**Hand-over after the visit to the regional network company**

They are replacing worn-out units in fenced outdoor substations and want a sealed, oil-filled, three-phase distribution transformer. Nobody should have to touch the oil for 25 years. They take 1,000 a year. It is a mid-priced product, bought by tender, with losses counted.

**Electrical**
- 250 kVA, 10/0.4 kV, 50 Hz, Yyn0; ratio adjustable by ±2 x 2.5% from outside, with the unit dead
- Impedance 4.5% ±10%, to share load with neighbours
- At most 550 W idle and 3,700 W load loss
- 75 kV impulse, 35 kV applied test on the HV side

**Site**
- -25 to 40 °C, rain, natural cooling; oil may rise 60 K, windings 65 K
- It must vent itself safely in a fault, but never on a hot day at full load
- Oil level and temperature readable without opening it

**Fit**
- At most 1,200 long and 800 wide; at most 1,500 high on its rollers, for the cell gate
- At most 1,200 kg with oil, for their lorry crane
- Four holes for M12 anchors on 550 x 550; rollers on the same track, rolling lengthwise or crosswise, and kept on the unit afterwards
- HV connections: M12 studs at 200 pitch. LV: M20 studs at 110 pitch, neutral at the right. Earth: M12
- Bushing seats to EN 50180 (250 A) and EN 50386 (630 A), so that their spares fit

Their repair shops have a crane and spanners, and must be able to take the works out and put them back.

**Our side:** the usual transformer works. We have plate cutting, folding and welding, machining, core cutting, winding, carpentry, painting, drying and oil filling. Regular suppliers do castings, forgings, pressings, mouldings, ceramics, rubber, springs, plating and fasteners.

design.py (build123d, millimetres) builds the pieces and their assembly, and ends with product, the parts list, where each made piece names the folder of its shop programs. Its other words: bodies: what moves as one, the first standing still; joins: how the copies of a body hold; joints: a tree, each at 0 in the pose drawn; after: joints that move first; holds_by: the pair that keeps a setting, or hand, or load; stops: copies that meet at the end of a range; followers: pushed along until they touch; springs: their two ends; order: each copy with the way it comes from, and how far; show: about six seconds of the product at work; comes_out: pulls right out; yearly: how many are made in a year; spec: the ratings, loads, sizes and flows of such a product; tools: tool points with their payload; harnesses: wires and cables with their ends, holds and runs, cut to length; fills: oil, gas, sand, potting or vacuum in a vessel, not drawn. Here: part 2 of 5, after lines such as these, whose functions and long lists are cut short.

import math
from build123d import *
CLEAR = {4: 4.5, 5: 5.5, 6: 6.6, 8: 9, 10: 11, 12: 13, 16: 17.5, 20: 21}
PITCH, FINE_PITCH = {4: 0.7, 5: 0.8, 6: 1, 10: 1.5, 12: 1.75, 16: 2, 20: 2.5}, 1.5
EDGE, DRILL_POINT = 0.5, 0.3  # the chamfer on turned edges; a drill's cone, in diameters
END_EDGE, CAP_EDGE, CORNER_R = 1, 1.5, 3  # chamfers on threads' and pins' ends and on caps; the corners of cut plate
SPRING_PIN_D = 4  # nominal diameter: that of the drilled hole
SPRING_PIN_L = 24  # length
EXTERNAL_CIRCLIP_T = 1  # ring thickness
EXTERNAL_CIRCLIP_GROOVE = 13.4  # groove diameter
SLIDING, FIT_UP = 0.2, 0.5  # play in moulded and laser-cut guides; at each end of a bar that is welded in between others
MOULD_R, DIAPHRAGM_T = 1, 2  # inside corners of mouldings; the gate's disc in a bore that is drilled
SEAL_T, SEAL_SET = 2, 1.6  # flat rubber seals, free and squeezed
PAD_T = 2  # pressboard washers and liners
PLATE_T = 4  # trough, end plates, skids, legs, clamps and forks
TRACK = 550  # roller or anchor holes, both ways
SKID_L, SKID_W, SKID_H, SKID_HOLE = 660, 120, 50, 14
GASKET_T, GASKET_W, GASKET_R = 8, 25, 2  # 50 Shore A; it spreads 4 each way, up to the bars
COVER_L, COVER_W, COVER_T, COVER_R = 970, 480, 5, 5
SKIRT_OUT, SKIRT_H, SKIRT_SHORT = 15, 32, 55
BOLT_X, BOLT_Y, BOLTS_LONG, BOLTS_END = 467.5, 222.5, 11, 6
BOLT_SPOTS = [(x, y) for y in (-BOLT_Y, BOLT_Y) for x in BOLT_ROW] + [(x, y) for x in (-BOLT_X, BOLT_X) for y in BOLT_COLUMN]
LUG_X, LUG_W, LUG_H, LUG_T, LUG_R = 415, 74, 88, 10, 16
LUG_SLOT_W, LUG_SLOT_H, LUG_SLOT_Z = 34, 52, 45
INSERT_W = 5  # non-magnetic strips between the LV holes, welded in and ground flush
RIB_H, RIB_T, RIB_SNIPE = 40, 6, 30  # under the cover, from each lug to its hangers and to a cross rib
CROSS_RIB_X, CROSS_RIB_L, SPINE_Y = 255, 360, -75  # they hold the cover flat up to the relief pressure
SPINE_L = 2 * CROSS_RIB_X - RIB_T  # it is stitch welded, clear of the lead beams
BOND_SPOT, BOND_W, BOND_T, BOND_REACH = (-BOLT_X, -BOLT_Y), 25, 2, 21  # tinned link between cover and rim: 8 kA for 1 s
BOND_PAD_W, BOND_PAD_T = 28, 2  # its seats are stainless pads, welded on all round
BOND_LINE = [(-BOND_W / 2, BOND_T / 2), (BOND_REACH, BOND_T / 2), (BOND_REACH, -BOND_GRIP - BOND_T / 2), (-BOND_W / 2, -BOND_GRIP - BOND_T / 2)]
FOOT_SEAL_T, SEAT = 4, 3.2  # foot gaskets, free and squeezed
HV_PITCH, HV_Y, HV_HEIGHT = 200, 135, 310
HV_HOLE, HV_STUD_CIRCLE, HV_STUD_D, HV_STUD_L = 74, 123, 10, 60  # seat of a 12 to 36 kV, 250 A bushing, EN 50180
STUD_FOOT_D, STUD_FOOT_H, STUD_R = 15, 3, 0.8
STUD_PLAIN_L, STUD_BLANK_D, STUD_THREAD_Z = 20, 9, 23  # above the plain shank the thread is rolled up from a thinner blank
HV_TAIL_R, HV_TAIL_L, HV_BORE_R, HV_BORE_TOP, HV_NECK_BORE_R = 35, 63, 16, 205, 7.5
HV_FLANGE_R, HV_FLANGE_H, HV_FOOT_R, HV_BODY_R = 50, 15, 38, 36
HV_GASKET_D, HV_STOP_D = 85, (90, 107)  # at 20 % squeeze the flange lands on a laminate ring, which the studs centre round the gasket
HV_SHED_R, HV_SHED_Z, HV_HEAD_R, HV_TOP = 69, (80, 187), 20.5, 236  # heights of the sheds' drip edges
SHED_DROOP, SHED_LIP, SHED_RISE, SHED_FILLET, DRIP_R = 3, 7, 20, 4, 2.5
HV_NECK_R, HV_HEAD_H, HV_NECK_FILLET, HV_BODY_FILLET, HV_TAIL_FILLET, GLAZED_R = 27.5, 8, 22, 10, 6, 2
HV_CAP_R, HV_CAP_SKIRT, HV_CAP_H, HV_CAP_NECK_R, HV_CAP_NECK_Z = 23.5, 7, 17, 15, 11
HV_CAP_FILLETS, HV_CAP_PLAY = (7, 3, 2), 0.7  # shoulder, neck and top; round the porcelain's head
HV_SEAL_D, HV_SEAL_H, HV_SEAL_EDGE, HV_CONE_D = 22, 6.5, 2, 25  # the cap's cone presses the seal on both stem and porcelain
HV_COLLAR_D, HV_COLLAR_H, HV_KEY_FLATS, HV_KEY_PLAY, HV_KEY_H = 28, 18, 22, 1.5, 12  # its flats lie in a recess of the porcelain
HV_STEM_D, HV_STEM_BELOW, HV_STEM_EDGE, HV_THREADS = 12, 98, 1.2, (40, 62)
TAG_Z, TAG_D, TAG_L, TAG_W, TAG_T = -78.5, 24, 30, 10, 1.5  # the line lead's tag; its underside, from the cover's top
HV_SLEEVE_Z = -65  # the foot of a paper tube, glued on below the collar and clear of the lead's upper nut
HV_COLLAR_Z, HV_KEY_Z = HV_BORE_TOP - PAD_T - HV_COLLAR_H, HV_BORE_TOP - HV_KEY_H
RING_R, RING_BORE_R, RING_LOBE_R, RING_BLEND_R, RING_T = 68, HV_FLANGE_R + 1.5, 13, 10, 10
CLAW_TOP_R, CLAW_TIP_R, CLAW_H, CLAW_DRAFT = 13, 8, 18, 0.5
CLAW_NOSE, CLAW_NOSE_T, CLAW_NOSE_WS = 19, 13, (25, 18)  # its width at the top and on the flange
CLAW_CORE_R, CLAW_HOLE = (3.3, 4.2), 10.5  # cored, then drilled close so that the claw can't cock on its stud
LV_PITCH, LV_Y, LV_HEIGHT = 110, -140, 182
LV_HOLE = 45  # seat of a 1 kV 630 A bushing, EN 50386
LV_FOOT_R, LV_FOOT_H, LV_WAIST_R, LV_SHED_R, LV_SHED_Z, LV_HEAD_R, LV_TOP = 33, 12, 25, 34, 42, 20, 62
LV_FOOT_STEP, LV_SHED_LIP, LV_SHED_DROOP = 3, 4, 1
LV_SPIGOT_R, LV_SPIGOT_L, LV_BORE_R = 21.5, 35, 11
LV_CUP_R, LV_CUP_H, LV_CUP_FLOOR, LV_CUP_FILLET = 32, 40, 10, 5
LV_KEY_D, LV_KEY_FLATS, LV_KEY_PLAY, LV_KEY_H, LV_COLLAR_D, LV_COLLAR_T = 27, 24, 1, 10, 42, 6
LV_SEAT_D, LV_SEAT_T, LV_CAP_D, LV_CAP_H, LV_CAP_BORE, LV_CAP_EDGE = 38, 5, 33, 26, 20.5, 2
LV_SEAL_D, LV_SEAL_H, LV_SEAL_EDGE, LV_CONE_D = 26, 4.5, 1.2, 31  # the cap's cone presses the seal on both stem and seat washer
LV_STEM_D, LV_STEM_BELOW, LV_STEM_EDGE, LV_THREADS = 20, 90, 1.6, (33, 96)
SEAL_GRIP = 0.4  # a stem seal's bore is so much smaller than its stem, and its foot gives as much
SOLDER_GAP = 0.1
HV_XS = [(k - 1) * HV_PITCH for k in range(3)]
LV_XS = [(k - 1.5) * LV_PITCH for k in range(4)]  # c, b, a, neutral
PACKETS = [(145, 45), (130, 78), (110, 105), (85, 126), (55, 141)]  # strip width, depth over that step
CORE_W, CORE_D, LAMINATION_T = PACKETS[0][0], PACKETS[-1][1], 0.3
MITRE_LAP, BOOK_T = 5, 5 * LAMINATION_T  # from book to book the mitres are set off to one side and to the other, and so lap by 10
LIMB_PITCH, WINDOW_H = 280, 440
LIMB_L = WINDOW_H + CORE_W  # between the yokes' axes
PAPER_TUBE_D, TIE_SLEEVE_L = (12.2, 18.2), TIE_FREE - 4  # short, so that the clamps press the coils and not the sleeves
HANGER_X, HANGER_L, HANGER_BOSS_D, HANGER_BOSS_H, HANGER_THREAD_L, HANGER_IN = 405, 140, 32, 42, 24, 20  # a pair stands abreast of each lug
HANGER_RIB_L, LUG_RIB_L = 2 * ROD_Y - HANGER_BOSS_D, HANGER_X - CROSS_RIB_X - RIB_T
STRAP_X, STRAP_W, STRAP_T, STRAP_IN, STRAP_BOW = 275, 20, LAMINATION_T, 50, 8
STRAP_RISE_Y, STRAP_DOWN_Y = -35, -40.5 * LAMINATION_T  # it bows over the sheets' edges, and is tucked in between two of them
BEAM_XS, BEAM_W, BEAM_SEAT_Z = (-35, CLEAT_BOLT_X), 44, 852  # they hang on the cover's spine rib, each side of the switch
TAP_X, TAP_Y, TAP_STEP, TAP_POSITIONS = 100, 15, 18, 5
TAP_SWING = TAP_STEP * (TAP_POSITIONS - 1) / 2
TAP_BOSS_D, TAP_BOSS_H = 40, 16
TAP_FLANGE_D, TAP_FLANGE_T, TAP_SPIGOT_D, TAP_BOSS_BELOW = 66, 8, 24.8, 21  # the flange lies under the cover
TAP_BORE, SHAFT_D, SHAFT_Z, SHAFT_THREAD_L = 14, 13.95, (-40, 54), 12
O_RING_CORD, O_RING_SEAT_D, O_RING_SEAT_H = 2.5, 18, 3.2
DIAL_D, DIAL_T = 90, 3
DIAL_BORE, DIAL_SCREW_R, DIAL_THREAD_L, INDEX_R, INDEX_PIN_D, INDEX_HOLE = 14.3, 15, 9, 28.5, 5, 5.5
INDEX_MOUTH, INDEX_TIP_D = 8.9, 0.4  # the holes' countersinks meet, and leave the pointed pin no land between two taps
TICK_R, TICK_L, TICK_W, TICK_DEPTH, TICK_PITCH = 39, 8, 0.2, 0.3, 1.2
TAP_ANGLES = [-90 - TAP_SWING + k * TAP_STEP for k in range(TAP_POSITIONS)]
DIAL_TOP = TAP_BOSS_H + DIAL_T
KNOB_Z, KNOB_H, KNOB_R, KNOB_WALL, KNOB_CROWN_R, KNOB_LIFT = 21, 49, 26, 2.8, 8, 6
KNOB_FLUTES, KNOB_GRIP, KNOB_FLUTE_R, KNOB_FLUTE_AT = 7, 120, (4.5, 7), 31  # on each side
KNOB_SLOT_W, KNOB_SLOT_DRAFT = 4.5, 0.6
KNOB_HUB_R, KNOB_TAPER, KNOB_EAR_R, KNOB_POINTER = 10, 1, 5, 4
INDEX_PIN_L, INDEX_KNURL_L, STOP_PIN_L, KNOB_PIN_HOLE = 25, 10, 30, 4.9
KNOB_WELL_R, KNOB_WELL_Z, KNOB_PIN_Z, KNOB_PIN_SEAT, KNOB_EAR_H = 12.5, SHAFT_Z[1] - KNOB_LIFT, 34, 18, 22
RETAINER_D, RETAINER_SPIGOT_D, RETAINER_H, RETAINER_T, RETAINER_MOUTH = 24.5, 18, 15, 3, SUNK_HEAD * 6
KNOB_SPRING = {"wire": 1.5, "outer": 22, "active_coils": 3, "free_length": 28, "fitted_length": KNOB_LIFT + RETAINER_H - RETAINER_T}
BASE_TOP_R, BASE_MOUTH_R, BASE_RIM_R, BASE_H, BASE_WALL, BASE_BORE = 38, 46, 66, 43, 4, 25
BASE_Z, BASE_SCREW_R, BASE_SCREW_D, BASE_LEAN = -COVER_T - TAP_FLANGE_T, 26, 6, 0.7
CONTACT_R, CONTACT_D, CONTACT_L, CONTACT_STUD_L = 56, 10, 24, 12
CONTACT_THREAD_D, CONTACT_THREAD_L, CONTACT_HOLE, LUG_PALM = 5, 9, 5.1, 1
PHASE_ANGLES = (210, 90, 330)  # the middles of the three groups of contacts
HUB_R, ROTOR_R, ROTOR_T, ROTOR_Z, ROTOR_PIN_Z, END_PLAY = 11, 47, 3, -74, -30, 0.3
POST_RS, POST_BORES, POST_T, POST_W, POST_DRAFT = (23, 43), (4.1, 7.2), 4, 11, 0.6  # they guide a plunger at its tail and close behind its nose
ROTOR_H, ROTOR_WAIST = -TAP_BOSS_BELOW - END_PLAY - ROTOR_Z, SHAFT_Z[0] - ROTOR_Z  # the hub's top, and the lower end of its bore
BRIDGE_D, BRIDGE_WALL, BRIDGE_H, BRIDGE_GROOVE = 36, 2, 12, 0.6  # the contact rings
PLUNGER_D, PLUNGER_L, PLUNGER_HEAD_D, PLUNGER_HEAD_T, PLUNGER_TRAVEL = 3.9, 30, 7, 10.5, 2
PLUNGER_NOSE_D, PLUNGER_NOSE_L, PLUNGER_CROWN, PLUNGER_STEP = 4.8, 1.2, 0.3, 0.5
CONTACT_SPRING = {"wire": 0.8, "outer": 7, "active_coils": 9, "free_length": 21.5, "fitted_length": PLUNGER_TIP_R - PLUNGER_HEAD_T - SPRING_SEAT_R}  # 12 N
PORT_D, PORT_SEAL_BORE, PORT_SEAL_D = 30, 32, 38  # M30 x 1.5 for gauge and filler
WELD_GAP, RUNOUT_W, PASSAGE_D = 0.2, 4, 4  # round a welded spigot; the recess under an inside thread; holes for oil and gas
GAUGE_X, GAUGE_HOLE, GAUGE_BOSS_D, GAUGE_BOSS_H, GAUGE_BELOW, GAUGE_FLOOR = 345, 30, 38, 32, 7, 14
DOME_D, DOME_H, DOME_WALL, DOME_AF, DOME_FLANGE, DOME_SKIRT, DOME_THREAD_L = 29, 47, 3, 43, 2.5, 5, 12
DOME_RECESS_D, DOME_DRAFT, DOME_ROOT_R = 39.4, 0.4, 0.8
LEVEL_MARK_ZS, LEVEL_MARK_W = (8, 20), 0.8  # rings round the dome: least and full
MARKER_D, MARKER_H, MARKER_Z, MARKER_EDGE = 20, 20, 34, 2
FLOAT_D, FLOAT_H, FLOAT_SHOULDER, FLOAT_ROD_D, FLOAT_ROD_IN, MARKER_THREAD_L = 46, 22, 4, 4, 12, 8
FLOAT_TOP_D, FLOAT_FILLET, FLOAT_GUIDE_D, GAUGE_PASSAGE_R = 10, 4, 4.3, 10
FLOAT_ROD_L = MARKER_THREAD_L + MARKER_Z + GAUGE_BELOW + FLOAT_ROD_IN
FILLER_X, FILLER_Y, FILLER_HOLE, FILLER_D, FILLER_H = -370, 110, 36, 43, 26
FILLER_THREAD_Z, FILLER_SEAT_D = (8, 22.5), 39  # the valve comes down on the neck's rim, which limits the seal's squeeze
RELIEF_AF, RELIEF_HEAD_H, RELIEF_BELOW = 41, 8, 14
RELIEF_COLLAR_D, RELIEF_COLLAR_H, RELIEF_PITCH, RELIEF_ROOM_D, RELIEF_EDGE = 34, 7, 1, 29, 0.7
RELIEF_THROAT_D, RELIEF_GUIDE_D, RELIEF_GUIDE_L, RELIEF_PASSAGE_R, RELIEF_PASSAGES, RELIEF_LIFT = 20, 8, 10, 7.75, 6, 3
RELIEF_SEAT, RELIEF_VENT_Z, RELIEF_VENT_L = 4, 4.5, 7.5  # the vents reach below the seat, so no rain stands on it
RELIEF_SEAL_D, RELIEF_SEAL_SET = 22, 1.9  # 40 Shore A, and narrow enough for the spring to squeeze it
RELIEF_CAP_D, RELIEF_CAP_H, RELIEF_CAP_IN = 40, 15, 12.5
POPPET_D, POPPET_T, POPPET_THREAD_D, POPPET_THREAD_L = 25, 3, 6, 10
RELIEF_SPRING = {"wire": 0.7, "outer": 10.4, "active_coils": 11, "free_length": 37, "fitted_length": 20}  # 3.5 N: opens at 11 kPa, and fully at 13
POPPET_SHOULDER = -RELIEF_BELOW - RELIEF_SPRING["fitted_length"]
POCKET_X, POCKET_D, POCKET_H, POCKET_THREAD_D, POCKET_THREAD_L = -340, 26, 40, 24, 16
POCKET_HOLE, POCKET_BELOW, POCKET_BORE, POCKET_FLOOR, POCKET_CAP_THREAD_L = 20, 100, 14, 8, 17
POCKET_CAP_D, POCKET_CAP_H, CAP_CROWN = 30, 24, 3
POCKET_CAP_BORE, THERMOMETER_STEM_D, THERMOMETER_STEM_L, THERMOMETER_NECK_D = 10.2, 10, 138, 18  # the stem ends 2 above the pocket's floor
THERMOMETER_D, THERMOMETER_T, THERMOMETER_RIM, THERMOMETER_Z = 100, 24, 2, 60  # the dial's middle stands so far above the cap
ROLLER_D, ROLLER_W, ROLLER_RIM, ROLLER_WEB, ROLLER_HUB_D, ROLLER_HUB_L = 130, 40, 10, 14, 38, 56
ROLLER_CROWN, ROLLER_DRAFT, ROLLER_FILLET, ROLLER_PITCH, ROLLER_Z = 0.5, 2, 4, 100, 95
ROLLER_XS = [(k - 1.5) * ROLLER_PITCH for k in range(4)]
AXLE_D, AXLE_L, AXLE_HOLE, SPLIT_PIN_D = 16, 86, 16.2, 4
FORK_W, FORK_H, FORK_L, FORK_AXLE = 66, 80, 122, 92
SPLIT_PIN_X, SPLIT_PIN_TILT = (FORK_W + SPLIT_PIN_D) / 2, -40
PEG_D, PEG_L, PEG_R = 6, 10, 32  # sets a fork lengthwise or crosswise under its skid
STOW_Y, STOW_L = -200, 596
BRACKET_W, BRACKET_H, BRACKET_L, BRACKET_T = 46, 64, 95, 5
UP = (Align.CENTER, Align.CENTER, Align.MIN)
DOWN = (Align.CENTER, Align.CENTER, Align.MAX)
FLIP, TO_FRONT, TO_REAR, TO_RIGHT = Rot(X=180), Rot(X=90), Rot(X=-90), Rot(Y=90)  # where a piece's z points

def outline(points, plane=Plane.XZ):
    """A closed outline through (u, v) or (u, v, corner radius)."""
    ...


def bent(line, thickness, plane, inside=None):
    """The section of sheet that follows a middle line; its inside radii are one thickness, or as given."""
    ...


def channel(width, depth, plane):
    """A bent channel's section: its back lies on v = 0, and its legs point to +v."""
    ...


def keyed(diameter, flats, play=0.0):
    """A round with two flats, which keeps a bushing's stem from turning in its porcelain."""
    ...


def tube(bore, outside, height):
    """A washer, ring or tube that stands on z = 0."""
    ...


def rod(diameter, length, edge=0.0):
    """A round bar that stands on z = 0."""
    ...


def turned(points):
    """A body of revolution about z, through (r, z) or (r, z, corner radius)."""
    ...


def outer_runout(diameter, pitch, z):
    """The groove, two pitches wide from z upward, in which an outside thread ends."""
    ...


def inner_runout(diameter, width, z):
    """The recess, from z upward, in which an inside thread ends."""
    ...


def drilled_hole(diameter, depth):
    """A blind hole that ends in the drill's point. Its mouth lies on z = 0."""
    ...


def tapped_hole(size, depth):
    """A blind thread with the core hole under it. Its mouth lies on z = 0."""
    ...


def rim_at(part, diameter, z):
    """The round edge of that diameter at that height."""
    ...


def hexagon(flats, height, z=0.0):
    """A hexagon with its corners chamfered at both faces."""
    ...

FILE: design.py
# ================================================================ Rollers
def make_roller():
    """The tread stays as cast; its draft crowns it."""
    tread, rim, hub = ROLLER_D / 2, ROLLER_D / 2 - ROLLER_RIM, ROLLER_HUB_D / 2
    half = [
        (AXLE_HOLE / 2, ROLLER_HUB_L / 2), (hub - ROLLER_DRAFT, ROLLER_HUB_L / 2), (hub, ROLLER_WEB / 2, ROLLER_FILLET),
        (rim - ROLLER_DRAFT, ROLLER_WEB / 2, ROLLER_FILLET), (rim, ROLLER_W / 2, ROLLER_FILLET / 2), (tread - ROLLER_CROWN, ROLLER_W / 2, ROLLER_FILLET / 2),
    ]
    with BuildPart() as roller:
        revolve(outline([*half, (tread, 0), *[(r, -z, *radius) for r, z, *radius in reversed(half)]]), Axis.Z)
    return roller.part


def make_fork():
    with BuildPart() as fork:
        extrude(channel(FORK_W, FORK_L, Plane.XZ), FORK_H / 2, both=True)
        Hole(CLEAR[12] / 2)
        with Locations((0, -PEG_R)):
            Hole(PEG_D / 2)
        with Locations(Plane.YZ * Pos(0, FORK_AXLE)):
            Hole(AXLE_HOLE / 2)
    return fork.part


def make_axle():
    with BuildPart() as axle:
        Cylinder(AXLE_D / 2, AXLE_L)
        chamfer(axle.edges().filter_by(GeomType.CIRCLE), END_EDGE)
        with Locations(Plane.YZ * Pos(0, -SPLIT_PIN_X), Plane.YZ * Pos(0, SPLIT_PIN_X)):
            Hole(SPLIT_PIN_D / 2)
    return axle.part


def make_stowage_bar():
    with BuildPart() as bar:
        with BuildSketch():
            RectangleRounded(STOW_L, FORK_H, CORNER_R)
            with Locations(*[(x, 0) for x in (-TRACK / 2, *ROLLER_XS, TRACK / 2)]):
                Circle(CLEAR[12] / 2, mode=Mode.SUBTRACT)
            with Locations(*[(x, -PEG_R) for x in ROLLER_XS]):
                Circle(CLEAR[PEG_D] / 2, mode=Mode.SUBTRACT)
        extrude(amount=PLATE_T)
    return bar.part


def make_stowage_bracket():
    middle = BRACKET_T / 2
    with BuildPart() as bracket:
        extrude(bent([(-BRACKET_L, middle), (-middle, middle), (-middle, BRACKET_H)], BRACKET_T, Plane.YZ), BRACKET_W / 2, both=True)
        with Locations(Pos(0, -TRACK / 2 - STOW_Y), Plane.XZ * Pos(0, ROLLER_Z - SKID_H)):
            Hole(CLEAR[12] / 2)
    return bracket.part


# ================================================================ Cover and oil fittings
def make_cover():
    """Its top face lies on z = 0."""
    middle = -COVER_T / 2
    openings = [
        (CLEAR[10], BOLT_SPOTS), (HV_HOLE, [(x, HV_Y) for x in HV_XS]), (LV_HOLE, [(x, LV_Y) for x in LV_XS]),
        (TAP_BOSS_D + WELD_GAP, [(TAP_X, TAP_Y)]), (GAUGE_HOLE, [(GAUGE_X, LV_Y)]),
        (FILLER_HOLE, [(FILLER_X, FILLER_Y)]), (POCKET_HOLE, [(POCKET_X, LV_Y)]),
    ]
    with BuildPart() as cover:
        Box(COVER_L, COVER_W, COVER_T, align=DOWN)
        fillet(cover.edges().filter_by(Axis.Z), COVER_R)
        for plane, across, length in ((Plane.YZ, COVER_W, COVER_L), (Plane.XZ, COVER_L, COVER_W)):
            for side in (-1, 1):
                root, edge = side * across / 2, side * (across / 2 + SKIRT_OUT + middle)
                extrude(bent([(root, middle), (edge, middle), (edge, -SKIRT_H)], COVER_T, plane), length / 2 - SKIRT_SHORT, both=True)
        with BuildSketch():
            for diameter, spots in openings:
                with Locations(*spots):
                    Circle(diameter / 2)
            with Locations((0, LV_Y)):
                Rectangle(3 * LV_PITCH, INSERT_W + WELD_GAP)
        extrude(amount=-COVER_T, mode=Mode.SUBTRACT)
    return cover.part


def make_cover_insert():
    with BuildPart() as strip:
        Box(LV_PITCH - LV_HOLE, INSERT_W, COVER_T, align=DOWN)
    return strip.part


def make_cover_gasket():
    with BuildPart() as gasket:
        with BuildSketch():
            RectangleRounded(2 * BOLT_X + GASKET_W, 2 * BOLT_Y + GASKET_W, COVER_R)
            RectangleRounded(2 * BOLT_X - GASKET_W, 2 * BOLT_Y - GASKET_W, GASKET_R, mode=Mode.SUBTRACT)
            with Locations(*BOLT_SPOTS):
                Circle(CLEAR[10] / 2, mode=Mode.SUBTRACT)
        extrude(amount=GASKET_T / 2, both=True)
    return gasket.part


def make_lifting_lug():
    half = LUG_W / 2
    with BuildPart() as lug:
        extrude(outline([(-half, 0), (half, 0), (half, LUG_H, LUG_R), (-half, LUG_H, LUG_R)]), LUG_T / 2, both=True)
        with BuildSketch(Plane.XZ):
            with Locations((0, LUG_SLOT_Z)):
                SlotOverall(LUG_SLOT_H, LUG_SLOT_W, rotation=90)
        extrude(amount=LUG_T, both=True, mode=Mode.SUBTRACT)
    return lug.part


def make_hanger_rib():
    with BuildPart() as rib:
        Box(RIB_T, HANGER_RIB_L, RIB_H, align=DOWN)
    return rib.part


def sniped(length):
    """A rib's outline: square on x = 0, and cut on the slant at that length."""
    snipe = RIB_H / 2 * math.tan(math.radians(RIB_SNIPE))
    return outline([(0, 0), (length + snipe, 0), (length - snipe, -RIB_H), (0, -RIB_H)])


def make_lug_rib():
    with BuildPart() as rib:
        Box(LUG_RIB_L, RIB_T, RIB_H, align=DOWN)
    return rib.part


def make_cross_rib():
    with BuildPart() as rib:
        extrude(sniped(CROSS_RIB_L / 2), RIB_T / 2, both=True)
        mirror(about=Plane.YZ)
    return rib.part


def make_spine_rib():
    with BuildPart() as rib:
        Box(SPINE_L, RIB_T, RIB_H, align=DOWN)
        with Locations(*[Plane.XZ * Pos(x, -RIB_H / 2) for x in BEAM_XS]):
            Hole(CLEAR[8] / 2)
    return rib.part


def make_bond_pad():
    with BuildPart() as pad:
        with BuildSketch():
            RectangleRounded(BOND_PAD_W, BOND_PAD_W, CORNER_R)
            Circle(CLEAR[10] / 2, mode=Mode.SUBTRACT)
        extrude(amount=BOND_PAD_T)
    return pad.part


def make_bond_strap():
    """It lies under the head and the washer of a cover bolt, whose axis is z; the top of the cover's pad is z = 0."""
    with BuildPart() as strap:
        extrude(bent(BOND_LINE, BOND_T, Plane.YZ), BOND_W / 2, both=True)
        Hole(CLEAR[10] / 2)
    return strap.part


def make_hanger_boss():
    """Its welded end lies on z = 0, and the thread opens downward."""
    with BuildPart() as boss:
        Cylinder(HANGER_BOSS_D / 2, HANGER_BOSS_H, align=DOWN)
        with Locations(Pos(Z=-HANGER_BOSS_H) * FLIP):
            add(tapped_hole(16, HANGER_THREAD_L), mode=Mode.SUBTRACT)
        chamfer(rim_at(boss, HANGER_BOSS_D, -HANGER_BOSS_H), END_EDGE)
    return boss.part


def make_gauge_boss():
    spigot = GAUGE_HOLE - WELD_GAP
    with BuildPart() as boss:
        Cylinder(GAUGE_BOSS_D / 2, GAUGE_BOSS_H, align=UP)
        Cylinder(spigot / 2, GAUGE_BELOW, align=DOWN)
        with Locations((0, 0, GAUGE_BOSS_H)):
            CounterBoreHole(FLOAT_GUIDE_D / 2, PORT_D / 2, GAUGE_BOSS_H - GAUGE_FLOOR)
        add(inner_runout(PORT_D, RUNOUT_W, GAUGE_FLOOR), mode=Mode.SUBTRACT)
        chamfer(rim_at(boss, spigot, -GAUGE_BELOW), EDGE)
        with PolarLocations(GAUGE_PASSAGE_R, 2):
            Hole(PASSAGE_D / 2)
    return boss.part


def dome_moulding():
    """Its hexagon hangs down as a skirt round the seal. The skirt is round inside, so that the mould's core unscrews."""
    outer, inner = DOME_D / 2, DOME_D / 2 - DOME_WALL
    with BuildPart() as dome:
        with BuildSketch(Plane.XY.offset(-DOME_SKIRT)):
            RegularPolygon(DOME_AF / 2, 6, major_radius=False)
        extrude(amount=DOME_SKIRT + DOME_FLANGE, taper=1)
        with BuildSketch(Plane.XY.offset(-DOME_SKIRT)):
            Circle(DOME_RECESS_D / 2)
        extrude(amount=DOME_SKIRT, taper=1, mode=Mode.SUBTRACT)
        Cylinder(PORT_D / 2, DOME_THREAD_L, align=DOWN)
        fillet(dome.edges().filter_by_position(Axis.Z, 0, 0), DOME_ROOT_R)
        land = PORT_SEAL_D / 2
        revolve(outline([
            (0, 0), (land, 0), (land, DOME_FLANGE), (outer + DOME_DRAFT, DOME_FLANGE, MOULD_R), (outer - DOME_DRAFT, DOME_H, DOME_WALL + MOULD_R), (0, DOME_H),
        ]), Axis.Z)
        revolve(outline([
            (0, -DOME_THREAD_L), (inner + 1.5 * DOME_DRAFT, -DOME_THREAD_L), (inner - DOME_DRAFT, DOME_H - DOME_WALL, MOULD_R), (0, DOME_H - DOME_WALL),
        ]), Axis.Z, mode=Mode.SUBTRACT)
    return dome.part


def make_gauge_dome():
    with BuildPart() as dome:
        add(dome_moulding())
        with Locations(*[(0, 0, z) for z in LEVEL_MARK_ZS]):
            add(tube(DOME_D - 2 * (DOME_DRAFT + TICK_DEPTH), DOME_AF, LEVEL_MARK_W), mode=Mode.SUBTRACT)
    return dome.part


def make_port_seal():
    return tube(PORT_SEAL_BORE, PORT_SEAL_D, SEAL_T)


def make_level_marker():
    with BuildPart() as marker:
        Cylinder(MARKER_D / 2, MARKER_H, align=UP)
        chamfer(marker.edges().sort_by(Axis.Z)[-1], MARKER_EDGE)
        with Locations(FLIP):
            add(tapped_hole(FLOAT_ROD_D, MARKER_THREAD_L + 2), mode=Mode.SUBTRACT)
    return marker.part


def make_float_rod():
    return rod(FLOAT_ROD_D, FLOAT_ROD_L, EDGE)


def make_float():
    radius = FLOAT_D / 2
    with BuildPart() as body:
        revolve(outline([(0, 0), (FLOAT_TOP_D / 2, 0), (radius, -FLOAT_SHOULDER), (radius - 1, -FLOAT_H, FLOAT_FILLET), (0, -FLOAT_H)]), Axis.Z)
        Cylinder((FLOAT_ROD_D + 0.1) / 2, FLOAT_ROD_IN, align=DOWN, mode=Mode.SUBTRACT)
    return body.part


def make_filler_neck():
    spigot, (end, start) = FILLER_HOLE - WELD_GAP, FILLER_THREAD_Z
    with BuildPart() as neck:
        Cylinder(FILLER_D / 2, FILLER_H, align=UP)
        Cylinder(spigot / 2, COVER_T, align=DOWN)
        with Locations((0, 0, FILLER_H)):
            CounterBoreHole((PORT_D - FINE_PITCH) / 2, PORT_D / 2, FILLER_H - end)
            Hole(FILLER_SEAT_D / 2, SEAL_SET)
        add(inner_runout(PORT_D, FILLER_H - start, start), mode=Mode.SUBTRACT)
        chamfer(rim_at(neck, FILLER_D, FILLER_H) + rim_at(neck, spigot, -COVER_T), EDGE)
    return neck.part


def make_relief_body():
    top = RELIEF_HEAD_H + RELIEF_COLLAR_H
    with BuildPart() as body:
        Cylinder(PORT_D / 2, RELIEF_BELOW, align=DOWN)
        with Locations((0, 0, RELIEF_HEAD_H)):
            Cylinder(RELIEF_COLLAR_D / 2, RELIEF_COLLAR_H, align=UP)
        add([outer_runout(PORT_D, FINE_PITCH, -2 * FINE_PITCH), outer_runout(RELIEF_COLLAR_D, RELIEF_PITCH, RELIEF_HEAD_H)], mode=Mode.SUBTRACT)
        chamfer(rim_at(body, PORT_D, -RELIEF_BELOW), END_EDGE)
        chamfer(rim_at(body, RELIEF_COLLAR_D, top), RELIEF_EDGE)
        add(hexagon(RELIEF_AF, RELIEF_HEAD_H))
        with Locations((0, 0, RELIEF_SEAT)):
            Cylinder(RELIEF_ROOM_D / 2, top, align=UP, mode=Mode.SUBTRACT)
            CounterBoreHole(RELIEF_GUIDE_D / 2, RELIEF_THROAT_D / 2, RELIEF_SEAT + RELIEF_BELOW - RELIEF_GUIDE_L)
        with PolarLocations(RELIEF_PASSAGE_R, RELIEF_PASSAGES, 180 / RELIEF_PASSAGES):  # gas passages round the guide
            Hole(PASSAGE_D / 2)
        with Locations(*[flat * Pos(Z=RELIEF_VENT_Z) * TO_RIGHT for flat in PolarLocations(RELIEF_AF / 2, 6, 30)]):  # a vent in each flat
            add(drilled_hole(PASSAGE_D, RELIEF_VENT_L), mode=Mode.SUBTRACT)
    return body.part


def make_relief_poppet():
    """It has the origin of the valve's body."""
    stem, head, end, face = (RELIEF_GUIDE_D - 0.1) / 2, POPPET_D / 2, POPPET_THREAD_D / 2, RELIEF_SEAT + RELIEF_SEAL_SET
    top, tip, pitch = RELIEF_HEAD_H + RELIEF_CAP_IN - RELIEF_LIFT, POPPET_SHOULDER - POPPET_THREAD_L, PITCH[POPPET_THREAD_D]
    with BuildPart() as poppet:
        revolve(outline([
            (0, tip), (end, tip), (end, POPPET_SHOULDER), (stem, POPPET_SHOULDER), (stem, face), (head, face),
            (head, face + POPPET_T), (stem, face + POPPET_T), (stem, top), (0, top),
        ]), Axis.Z)
        add(outer_runout(POPPET_THREAD_D, pitch, POPPET_SHOULDER - 2 * pitch), mode=Mode.SUBTRACT)
        chamfer(rim_at(poppet, POPPET_THREAD_D, tip) + rim_at(poppet, 2 * stem, top) + rim_at(poppet, POPPET_D, face + POPPET_T), RELIEF_EDGE)
    return poppet.part


def make_relief_seal():
    return tube(RELIEF_GUIDE_D, RELIEF_SEAL_D, SEAL_T)


def make_relief_cap():
    with BuildPart() as cap:
        Cylinder(RELIEF_CAP_D / 2, RELIEF_CAP_H, align=UP)
        chamfer(rim_at(cap, RELIEF_CAP_D, RELIEF_CAP_H), CAP_EDGE)
        Cylinder(RELIEF_COLLAR_D / 2, RELIEF_COLLAR_H, align=UP, mode=Mode.SUBTRACT)
        add(inner_runout(RELIEF_COLLAR_D, RELIEF_CAP_IN - RELIEF_COLLAR_H, RELIEF_COLLAR_H), mode=Mode.SUBTRACT)
        chamfer(rim_at(cap, RELIEF_COLLAR_D, 0) + rim_at(cap, RELIEF_CAP_D, 0), EDGE)
    return cap.part


def coil_spring(spring):
    return tube(spring["outer"] - 2 * spring["wire"], spring["outer"], spring["fitted_length"])


def make_relief_spring():
    return coil_spring(RELIEF_SPRING)


def make_thermometer_pocket():
    shoulder, stem, floor = POCKET_H - POCKET_THREAD_L, POCKET_HOLE - WELD_GAP, POCKET_FLOOR - POCKET_BELOW
    with BuildPart() as pocket:
        Cylinder(POCKET_THREAD_D / 2, POCKET_H, align=UP)
        add(outer_runout(POCKET_THREAD_D, FINE_PITCH, shoulder), mode=Mode.SUBTRACT)
        Cylinder(POCKET_D / 2, shoulder, align=UP)
        Cylinder(stem / 2, POCKET_BELOW, align=DOWN)
        chamfer(rim_at(pocket, POCKET_THREAD_D, POCKET_H) + rim_at(pocket, stem, -POCKET_BELOW), END_EDGE)
        bore = [(0, POCKET_H), (POCKET_BORE / 2, POCKET_H), (POCKET_BORE / 2, floor), (0, floor - DRILL_POINT * POCKET_BORE)]
        revolve(outline(bore), Axis.Z, mode=Mode.SUBTRACT)
    return pocket.part


def make_pocket_cap():
    """Its mouth lies on z = 0; the thread runs out in the core hole."""
    with BuildPart() as cap:
        Cylinder(POCKET_CAP_D / 2, POCKET_CAP_H, align=UP)
        chamfer(rim_at(cap, POCKET_CAP_D, POCKET_CAP_H), CAP_EDGE)
        Cylinder((POCKET_THREAD_D - FINE_PITCH) / 2, POCKET_CAP_H - CAP_CROWN, align=UP, mode=Mode.SUBTRACT)
        Cylinder(POCKET_THREAD_D / 2, POCKET_CAP_THREAD_L, align=UP, mode=Mode.SUBTRACT)
        chamfer(rim_at(cap, POCKET_THREAD_D, 0) + rim_at(cap, POCKET_CAP_D, 0), EDGE)
        Hole(POCKET_CAP_BORE / 2)  # for the thermometer's stem
    return cap.part


def make_dial_thermometer():
    """Its neck stands on z = 0, with the stem below; the dial faces the front."""
    with BuildPart() as thermometer:
        Cylinder(THERMOMETER_STEM_D / 2, THERMOMETER_STEM_L, align=DOWN)
        Cylinder(THERMOMETER_NECK_D / 2, THERMOMETER_Z, align=UP)
        with Locations(Pos(0, -THERMOMETER_T / 2, THERMOMETER_Z) * TO_FRONT):
            Cylinder(THERMOMETER_D / 2, THERMOMETER_T, align=DOWN)
            Hole(THERMOMETER_D / 2 - THERMOMETER_RIM, THERMOMETER_RIM)
    return thermometer.part


# ================================================================ Bushings
def shed(inner, z):
    """Under a shed, round its drip edge, and up its lip."""
    return [(inner, z + SHED_DROOP, SHED_FILLET), (HV_SHED_R, z, DRIP_R), (HV_SHED_R, z + SHED_LIP, SHED_FILLET)]


def hv_porcelain_body(seat_stock):
    low, high = HV_SHED_Z
    with BuildPart() as porcelain:
        revolve(outline([
            (HV_BORE_R, -HV_TAIL_L), (HV_TAIL_R, -HV_TAIL_L, HV_TAIL_FILLET), (HV_TAIL_R, -seat_stock),
            (HV_FLANGE_R, -seat_stock, GLAZED_R), (HV_FLANGE_R, HV_FLANGE_H, GLAZED_R), (HV_FOOT_R, HV_FLANGE_H, 1.5 * GLAZED_R),
            *shed(HV_FOOT_R, low), (HV_BODY_R, low + SHED_RISE, HV_BODY_FILLET),
            *shed(HV_BODY_R, high), (HV_NECK_R, high + SHED_RISE, HV_NECK_FILLET),
            (HV_HEAD_R, HV_TOP - HV_HEAD_H, HV_BODY_FILLET), (HV_HEAD_R, HV_TOP, GLAZED_R / 2),
            (HV_NECK_BORE_R, HV_TOP), (HV_NECK_BORE_R, HV_KEY_Z), (HV_BORE_R, HV_KEY_Z, GLAZED_R / 2),
        ]), Axis.Z)
        extrude(Pos(Z=HV_KEY_Z) * keyed(HV_COLLAR_D, HV_KEY_FLATS, HV_KEY_PLAY), HV_KEY_H, mode=Mode.SUBTRACT)
    return porcelain.part


def make_hv_porcelain():
    """Its seat is ground, so that it lies evenly on the gasket stop."""
    return hv_porcelain_body(0)


def make_hv_foot_gasket():
    return tube(2 * HV_TAIL_R, HV_GASKET_D, FOOT_SEAL_T)


def make_hv_gasket_stop():
    return tube(*HV_STOP_D, SEAT)


def stud_outline(thread_d):
    """A bushing stud's half section: a foot for the weld, a plain shank, and the thread at that diameter."""
    foot, shank, blank, crest = STUD_FOOT_D / 2, HV_STUD_D / 2, STUD_BLANK_D / 2, thread_d / 2
    runout = [(blank, STUD_THREAD_Z), (crest, STUD_THREAD_Z + crest - blank)] if crest > blank else []
    tip = shank - END_EDGE
    return [
        (0, 0), (foot, 0, EDGE), (foot, STUD_FOOT_H, EDGE), (shank, STUD_FOOT_H, STUD_R), (shank, STUD_PLAIN_L),
        (blank, STUD_PLAIN_L + END_EDGE), *runout, (crest, HV_STUD_L - crest + tip), (tip, HV_STUD_L), (0, HV_STUD_L),
    ]


def make_bushing_stud():
    return turned(stud_outline(HV_STUD_D))


def make_clamp_ring():
    """It passes over the porcelain's flange from below; the claws then bridge the gap."""
    with BuildPart() as ring:
        with BuildSketch() as flat:
            Circle(RING_R)
            with PolarLocations(HV_STUD_CIRCLE / 2, 4):
                Circle(RING_LOBE_R)
            fillet([v for v in flat.vertices() if abs(math.hypot(v.X, v.Y) - RING_R) < 0.1], RING_BLEND_R)
            Circle(RING_BORE_R, mode=Mode.SUBTRACT)
            with PolarLocations(HV_STUD_CIRCLE / 2, 4):
                Circle(CLEAR[10] / 2, mode=Mode.SUBTRACT)
        extrude(amount=RING_T)
    return ring.part


def claw_casting():
    """Its top lies on z = 0, and its nose points to -x, over the porcelain's flange."""
    with BuildPart() as claw:
        Cone(CLAW_TIP_R, CLAW_TOP_R, CLAW_H, align=DOWN)
        for z, reach, width in zip((0, -CLAW_NOSE_T), (CLAW_NOSE, CLAW_NOSE - CLAW_DRAFT), CLAW_NOSE_WS):
            with BuildSketch(Plane.XY.offset(z)):
                RectangleRounded(reach, width, CORNER_R, align=(Align.MAX, Align.CENTER))
        loft(ruled=True)
        Cone(*CLAW_CORE_R, CLAW_H, align=DOWN, mode=Mode.SUBTRACT)
    return claw.part


def make_claw():
    with BuildPart() as claw:
        add(claw_casting())
        Hole(CLAW_HOLE / 2)
    return claw.part


def make_hv_stem():
    return rod(HV_STEM_D, HV_STEM_BELOW + HV_HEIGHT, HV_STEM_EDGE)


def make_hv_stem_sleeve():
    return tube(*PAPER_TUBE_D, HV_COLLAR_Z - HV_SLEEVE_Z)


def make_lead_tag():
    """Its eye is clamped on the HV stem; the line lead is brazed to its tail, which points to -x."""
    with BuildPart() as tag:
        with BuildSketch() as flat:
            Circle(TAG_D / 2)
            Rectangle(TAG_L, TAG_W, align=(Align.MAX, Align.CENTER))
            fillet(flat.vertices().filter_by_position(Axis.X, -TAG_L, 0), CORNER_R)
            Circle(CLEAR[HV_STEM_D] / 2, mode=Mode.SUBTRACT)
        extrude(amount=TAG_T)
    return tag.part


def make_hv_collar():
    with BuildPart() as collar:
        Cylinder(HV_COLLAR_D / 2, HV_COLLAR_H - HV_KEY_H, align=UP)
        extrude(keyed(HV_COLLAR_D, HV_KEY_FLATS), HV_COLLAR_H)
        Hole((HV_STEM_D + SOLDER_GAP) / 2)
    return collar.part


def make_hv_collar_pad():
    return tube(CLEAR[HV_STEM_D], HV_KEY_FLATS, PAD_T)


def make_hv_cap_pad():
    return tube(HV_CONE_D + 1, 2 * HV_HEAD_R, PAD_T)


def stem_seal(stem, outside, height, edge):
    with BuildPart() as seal:
        add(tube(stem - SEAL_GRIP, outside, height))
        chamfer(rim_at(seal, outside, height), edge)
    return seal.part


def make_hv_stem_seal():
    return stem_seal(HV_STEM_D, HV_SEAL_D, HV_SEAL_H, HV_SEAL_EDGE)


def make_hv_cap():
    """The face that bears on the porcelain's pad lies on z = 0."""
    bore, seat, skirt = CLEAR[HV_STEM_D] / 2, HV_CONE_D / 2, HV_HEAD_R + HV_CAP_PLAY
    shoulder, neck, top = HV_CAP_FILLETS
    with BuildPart() as cap:
        revolve(outline([
            (bore, HV_CAP_H), (bore, seat - bore), (seat, 0), (skirt, 0), (skirt, -HV_CAP_SKIRT),
            (HV_CAP_R, -HV_CAP_SKIRT), (HV_CAP_R, HV_CAP_NECK_Z / 2, shoulder), (HV_CAP_NECK_R, HV_CAP_NECK_Z, neck), (HV_CAP_NECK_R - 1, HV_CAP_H, top),
        ]), Axis.Z)
    return cap.part


def make_lv_porcelain():
    with BuildPart() as porcelain:
        revolve(outline([
            (LV_BORE_R, -LV_SPIGOT_L), (LV_SPIGOT_R, -LV_SPIGOT_L, GLAZED_R), (LV_SPIGOT_R, 0),
            (LV_FOOT_R, 0, GLAZED_R), (LV_FOOT_R, LV_FOOT_H, SHED_FILLET), (LV_FOOT_R - LV_FOOT_STEP, LV_FOOT_H + LV_FOOT_STEP, SHED_FILLET),
            (LV_WAIST_R, LV_SHED_Z + LV_SHED_DROOP, GLAZED_R), (LV_SHED_R, LV_SHED_Z, GLAZED_R), (LV_SHED_R, LV_SHED_Z + LV_SHED_LIP, 1.5 * GLAZED_R),
            (LV_HEAD_R, LV_TOP, GLAZED_R), (LV_BORE_R, LV_TOP),
        ]), Axis.Z)
    return porcelain.part


def make_lv_lower_porcelain():
    with BuildPart() as cup:
        Cylinder(LV_CUP_R, LV_CUP_H, align=UP)
        fillet(cup.edges().sort_by(Axis.Z)[0], LV_CUP_FILLET)
        with Locations((0, 0, LV_CUP_FLOOR)):
            Cylinder(LV_HOLE / 2, LV_CUP_H, align=UP, mode=Mode.SUBTRACT)
        extrude(keyed(LV_KEY_D, LV_KEY_FLATS, LV_KEY_PLAY), LV_CUP_FLOOR, mode=Mode.SUBTRACT)
    return cup.part


def make_lv_collar():
    with BuildPart() as collar:
        Cylinder(LV_COLLAR_D / 2, LV_COLLAR_T, align=UP)
        extrude(keyed(LV_KEY_D, LV_KEY_FLATS), LV_COLLAR_T + LV_KEY_H)
        Hole((LV_STEM_D + SOLDER_GAP) / 2)
    return collar.part


def make_lv_stem():
    return rod(LV_STEM_D, LV_STEM_BELOW + LV_HEIGHT, LV_STEM_EDGE)


def make_lv_foot_gasket():
    return tube(2 * LV_SPIGOT_R, 2 * LV_FOOT_R, FOOT_SEAL_T)


def make_lv_cover_pad():
    return tube(2 * LV_SPIGOT_R + 1, 2 * LV_CUP_R, PAD_T)


def make_lv_collar_pad():
    return tube(LV_KEY_D + 1, LV_COLLAR_D, PAD_T)


def make_lv_head_gasket():
    return tube(LV_STEM_D, LV_SEAT_D, SEAL_T)


def make_lv_seat_washer():
    with BuildPart() as washer:
        Cylinder(LV_SEAT_D / 2, LV_SEAT_T, align=UP)
        chamfer(washer.edges().sort_by(Axis.Z)[-1], LV_CAP_EDGE)
        Hole(LV_CAP_BORE / 2)
    return washer.part


def make_lv_stem_seal():
    return stem_seal(LV_STEM_D, LV_SEAL_D, LV_SEAL_H, LV_SEAL_EDGE)


def make_lv_cap():
    with BuildPart() as cap:
        Cylinder(LV_CAP_D / 2, LV_CAP_H, align=UP)
        fillet(cap.edges().sort_by(Axis.Z)[-1], LV_CAP_EDGE)
        with Locations(FLIP):
            CounterSinkHole(LV_CAP_BORE / 2, LV_CONE_D / 2, counter_sink_angle=90)
    return cap.part


# ================================================================ Tap switch
def contact_angles(phase_angle):
    return [phase_angle + (k - TAP_POSITIONS / 2) * TAP_STEP for k in range(TAP_POSITIONS + 1)]


def make_tap_boss():
    """It comes through the cover from below, and carries both the dial and the switch's base; each end of its bore has an O-ring."""
    with BuildPart() as boss:
        with Locations((0, 0, -COVER_T)):
            Cylinder(TAP_BOSS_D / 2, COVER_T + TAP_BOSS_H, align=UP)
            Cylinder(TAP_FLANGE_D / 2, TAP_FLANGE_T, align=DOWN)
            with PolarLocations(BASE_SCREW_R, 3, PHASE_ANGLES[0]):
                Hole(BASE_SCREW_D / 2)
        Cylinder(TAP_SPIGOT_D / 2, TAP_BOSS_BELOW, align=DOWN)
        with Locations(Pos(Z=TAP_BOSS_H), Pos(Z=-TAP_BOSS_BELOW) * FLIP):
            CounterBoreHole(TAP_BORE / 2, O_RING_SEAT_D / 2, O_RING_SEAT_H)
        with Locations((0, 0, TAP_BOSS_H)):
            with PolarLocations(DIAL_SCREW_R, 2):
                add(tapped_hole(4, DIAL_THREAD_L), mode=Mode.SUBTRACT)
        for diameter, z in ((TAP_BOSS_D, TAP_BOSS_H), (TAP_SPIGOT_D, -TAP_BOSS_BELOW)):
            chamfer(rim_at(boss, O_RING_SEAT_D, z) + rim_at(boss, diameter, z), EDGE)
    return boss.part


def dial_ticks():
    """One tick at the first tap, which has most turns (+5 %), up to five at the last (-5 %)."""
    return [Rot(Z=angle) * Pos(TICK_R, (k - tap / 2) * TICK_PITCH) for tap, angle in enumerate(TAP_ANGLES) for k in range(tap + 1)]


def index_holes():
    return [Rot(Z=angle) * Pos(INDEX_R, 0, DIAL_T) for angle in TAP_ANGLES]

def dial_blank():
    reach = TAP_SWING - math.degrees((INDEX_HOLE - INDEX_PIN_D - SLIDING) / 2 / INDEX_R)
    with BuildPart() as dial:
        with BuildSketch():
            Circle(DIAL_D / 2)
            Circle(DIAL_BORE / 2, mode=Mode.SUBTRACT)
            with PolarLocations(DIAL_SCREW_R, 2):
                Circle(CLEAR[4] / 2, mode=Mode.SUBTRACT)
            with BuildLine(mode=Mode.PRIVATE) as swing:
                CenterArc((0, 0), INDEX_R, 90 - reach, 2 * reach)
            SlotArc(swing.wire(), INDEX_HOLE, mode=Mode.SUBTRACT)  # its ends are the switch's stops
        extrude(amount=DIAL_T)
        with BuildSketch(Plane.XY.offset(DIAL_T)):
            with Locations(*dial_ticks()):
                Rectangle(TICK_L, TICK_W)
        extrude(amount=-TICK_DEPTH, mode=Mode.SUBTRACT)
    return dial.part


def make_tap_dial():
    with BuildPart() as dial:
        add(dial_blank())
        with Locations(*index_holes()):
            CounterSinkHole(INDEX_HOLE / 2, INDEX_MOUTH / 2, counter_sink_angle=90)
    return dial.part


def make_index_pin():
    """Its knurled end lies on z = 0."""
    radius, tip = INDEX_PIN_D / 2, INDEX_TIP_D / 2
    return turned([(0, 0), (radius - EDGE, 0), (radius, EDGE), (radius, INDEX_PIN_L - radius + tip), (tip, INDEX_PIN_L), (0, INDEX_PIN_L)])


def make_tap_shaft():
    bottom, top = SHAFT_Z
    with BuildPart() as shaft:
        with Locations((0, 0, bottom)):
            Cylinder(SHAFT_D / 2, top - bottom, align=UP)
        chamfer(shaft.edges().filter_by(GeomType.CIRCLE), END_EDGE)
        with Locations((0, 0, DIAL_TOP)):
            add(tube(EXTERNAL_CIRCLIP_GROOVE, TAP_BORE, EXTERNAL_CIRCLIP_T + 0.1), mode=Mode.SUBTRACT)
        with Locations((0, 0, top)):
            add(tapped_hole(6, SHAFT_THREAD_L), mode=Mode.SUBTRACT)
        with Locations(Plane.YZ * Pos(0, KNOB_PIN_Z), Plane.YZ * Pos(0, ROTOR_PIN_Z)):
            Hole(SPRING_PIN_D / 2)
    return shaft.part


def knob_moulding():
    """A hollow cap that is lifted against its spring and turned. Two ears hold the index pin and the stop pin."""
    well, floor, under = KNOB_WELL_R, KNOB_WELL_Z - KNOB_Z, KNOB_H - KNOB_WALL
    bore, top, draft = (TAP_BORE + SLIDING) / 2, KNOB_R - KNOB_TAPER, KNOB_TAPER / 4
    cap = [
        (KNOB_R, 0), (top, KNOB_H, KNOB_CROWN_R), (well + draft, KNOB_H, MOULD_R), (well, floor, MOULD_R), (bore, floor), (bore + draft, 0),
        (KNOB_HUB_R, 0), (KNOB_HUB_R + draft, floor - KNOB_WALL, MOULD_R), (well + KNOB_WALL, floor - KNOB_WALL, MOULD_R),
        (well + KNOB_WALL + draft, under, MOULD_R), (top - KNOB_WALL, under, KNOB_CROWN_R - KNOB_WALL), (KNOB_R - KNOB_WALL, 0),
    ]
    with BuildPart() as knob:
        revolve(outline(cap), Axis.Z)
        with PolarLocations(INDEX_R, 2, 90):
            Cone(KNOB_EAR_R, KNOB_EAR_R - 2 * draft, KNOB_EAR_H, align=UP)
        fillet(knob.edges(Select.NEW).filter_by(lambda edge: edge.center().Z > MOULD_R), MOULD_R)
        with BuildSketch():  # pointer
            with Locations((0, -INDEX_R - KNOB_EAR_R)):
                RegularPolygon(KNOB_POINTER, 3, rotation=-90)
        extrude(amount=KNOB_WALL)
        with PolarLocations(INDEX_R, 2, 90):
            Cone(INDEX_PIN_D / 2 - draft, INDEX_PIN_D / 2 - 2 * draft, KNOB_PIN_SEAT, align=UP, mode=Mode.SUBTRACT)
        for side in (0, 180):  # grip, between the ears
            with PolarLocations(KNOB_FLUTE_AT, KNOB_FLUTES, side - KNOB_GRIP / 2, KNOB_GRIP, endpoint=True):
                Cone(*KNOB_FLUTE_R, KNOB_H, align=UP, mode=Mode.SUBTRACT)
        with BuildSketch(Plane.YZ):  # slots for the cross pin
            Trapezoid(KNOB_SLOT_W, KNOB_PIN_Z + SPRING_PIN_D / 2 - KNOB_Z, 90 - KNOB_SLOT_DRAFT, align=(Align.CENTER, Align.MIN))
        extrude(amount=SPRING_PIN_L / 2 + 1, both=True, mode=Mode.SUBTRACT)
    return knob.part


def make_tap_knob():
    with BuildPart() as knob:
        add(knob_moulding())
        with Locations(*[ear * FLIP for ear in PolarLocations(INDEX_R, 2, 90)]):
            add(drilled_hole(KNOB_PIN_HOLE, KNOB_PIN_SEAT), mode=Mode.SUBTRACT)
    return knob.part


def make_spring_retainer():
    with BuildPart() as retainer:
        Cylinder(RETAINER_SPIGOT_D / 2, RETAINER_H, align=UP)
        with Locations((0, 0, RETAINER_H)):
            Cylinder(RETAINER_D / 2, RETAINER_T, align=DOWN)
            CounterSinkHole(CLEAR[6] / 2, RETAINER_MOUTH / 2, counter_sink_angle=90)
    return retainer.part


def make_knob_spring():
    return coil_spring(KNOB_SPRING)


def base_moulding():
    """A bell that hangs on the tap boss, with the fixed contacts in its rim."""
    wall, lean = BASE_WALL, BASE_LEAN
    with BuildPart() as base:
        revolve(outline([
            (0, 0), (BASE_TOP_R, 0, wall + 2 * MOULD_R), (BASE_MOUTH_R, wall - BASE_H, 2 * MOULD_R), (BASE_RIM_R, wall - BASE_H), (BASE_RIM_R + 0.1, -BASE_H),
            (BASE_MOUTH_R - wall + lean, -BASE_H, wall + 2 * MOULD_R), (BASE_TOP_R - wall + lean, -wall, 2 * MOULD_R), (0, -wall),
        ]), Axis.Z)
        with PolarLocations(BASE_SCREW_R, 3, PHASE_ANGLES[0]):
            Hole(CLEAR[BASE_SCREW_D] / 2)
        for angle in PHASE_ANGLES:
            with Locations(*[Rot(Z=turn) * Pos(CONTACT_R, 0) for turn in contact_angles(angle)]):
                Hole(CONTACT_HOLE / 2)
    return base.part


def make_switch_base():
    with BuildPart() as base:
        add(base_moulding())
        Hole(BASE_BORE / 2)
    return base.part


def make_fixed_contact():
    """Its stud goes up through the base; the tap lead is screwed to its lower end."""
    with BuildPart() as contact:
        Cylinder(CONTACT_THREAD_D / 2, CONTACT_STUD_L, align=UP)
        Cylinder(CONTACT_D / 2, CONTACT_L, align=DOWN)
        chamfer(rim_at(contact, CONTACT_THREAD_D, CONTACT_STUD_L) + rim_at(contact, CONTACT_D, -CONTACT_L), EDGE)
        with Locations(Pos(Z=-CONTACT_L) * FLIP):
            add(tapped_hole(CONTACT_THREAD_D, CONTACT_THREAD_L), mode=Mode.SUBTRACT)
    return contact.part


def rotor_moulding():
    """The face that carries the contact rings lies on z = 0."""
    bore, web = TAP_BORE / 2, ROTOR_WAIST - DIAPHRAGM_T
    with BuildPart() as rotor:
        revolve(outline([
            (0, ROTOR_WAIST), (bore - 0.4, ROTOR_WAIST), (bore - 0.15, ROTOR_H), (HUB_R - 0.5, ROTOR_H), (HUB_R + 0.5, 0, 2 * MOULD_R),
            (ROTOR_R, 0), (ROTOR_R, -ROTOR_T), (bore + 1.5, -ROTOR_T, ROTOR_T), (bore + 0.5, web), (0, web),
        ]), Axis.Z)
        with BuildSketch():  # two posts guide each plunger
            for radius in POST_RS:
                with PolarLocations(radius, 3, PHASE_ANGLES[0]):
                    RectangleRounded(POST_T, POST_W, MOULD_R)
        extrude(amount=BRIDGE_H, taper=POST_DRAFT)
    return rotor.part


def make_switch_rotor():
    with BuildPart() as rotor:
        add(rotor_moulding())
        Hole(TAP_BORE / 2)
        for radius, bore in zip(POST_RS, POST_BORES):
            with Locations(*[Rot(Z=angle) * Pos(radius, 0, BRIDGE_H / 2) * TO_RIGHT for angle in PHASE_ANGLES]):
                Cylinder(bore / 2, 2 * POST_T, mode=Mode.SUBTRACT)
        with Locations(Plane.YZ * Pos(0, ROTOR_PIN_Z - ROTOR_Z)):
            Hole(SPRING_PIN_D / 2)
    return rotor.part


def make_contact_ring():
    bore = BRIDGE_D / 2 - BRIDGE_WALL
    with BuildPart() as ring:
        Cylinder(BRIDGE_D / 2, BRIDGE_H)
        chamfer(ring.edges().filter_by(GeomType.CIRCLE), EDGE)
        Hole(bore)
        Cylinder(bore + BRIDGE_GROOVE, PLUNGER_NOSE_D + SLIDING, mode=Mode.SUBTRACT)  # the plunger's nose runs in this groove
    return ring.part


def make_contact_plunger():
    """Its nose lies on z = 0, and its shank points to -z."""
    head, nose, shank = PLUNGER_HEAD_D / 2, PLUNGER_NOSE_D / 2, PLUNGER_D / 2
    shoulder = PLUNGER_TRAVEL - PLUNGER_HEAD_T - CONTACT_SPRING["fitted_length"]
    with BuildPart() as plunger:
        revolve(outline([
            (0, 0), (EDGE, 0), (nose, -PLUNGER_CROWN), (nose, -PLUNGER_NOSE_L), (head, -PLUNGER_NOSE_L), (head, -PLUNGER_HEAD_T),
            (shank + PLUNGER_STEP, -PLUNGER_HEAD_T), (shank + PLUNGER_STEP, shoulder), (shank, shoulder), (shank, -PLUNGER_L), (0, -PLUNGER_L),
        ]), Axis.Z)
    return plunger.part


def make_contact_spring():
    return coil_spring(CONTACT_SPRING)


# ================================================================ Core and clamps
def stepped(strip):
    """A stack of five widths of strip; strip(h, s) is the outline of a sheet of half width h, in a book that is set off by s."""
    books = []
    for k in range(round(CORE_D / BOOK_T)):
        face = k * BOOK_T - CORE_D / 2
        width = next(width for width, depth in PACKETS if abs(face + BOOK_T / 2) < depth / 2)
        books.append(outline(strip(width / 2, MITRE_LAP * (-1) ** k), Plane.XZ.offset(face)).face())
    with BuildPart() as stack:
        extrude(books, BOOK_T, dir=Plane.XZ.z_dir)
    return stack.part


def make_yoke():
    def strip(h, s):
        left, right = s - LIMB_PITCH, s + LIMB_PITCH
        return [(left - h, -h), (right + h, -h), (right - h, h), (s + h, h), (s, 0), (s - h, h), (left + h, h)]

    return stepped(strip)


def make_top_yoke():
    """Laid upside down, with the room of the earth strap left free."""
    with BuildPart() as yoke:
        add(make_yoke())
        with Locations((STRAP_X, -STRAP_DOWN_Y, -CORE_W / 2)):
            Box(STRAP_W + 1, STRAP_T, STRAP_IN + 1, align=UP, mode=Mode.SUBTRACT)
    return yoke.part


def make_outer_limb():
    def strip(h, s):
        foot, top = s - LIMB_L / 2, s + LIMB_L / 2
        return [(h, foot - h), (h, top + h), (-h, top - h), (-h, foot + h)]

    return stepped(strip)


def make_centre_limb():
    def strip(h, s):
        end = LIMB_L / 2
        return [(s, -end), (h, h - s - end), (h, end - s - h), (-s, end), (-h, end + s - h), (-h, h + s - end)]

    return stepped(strip)
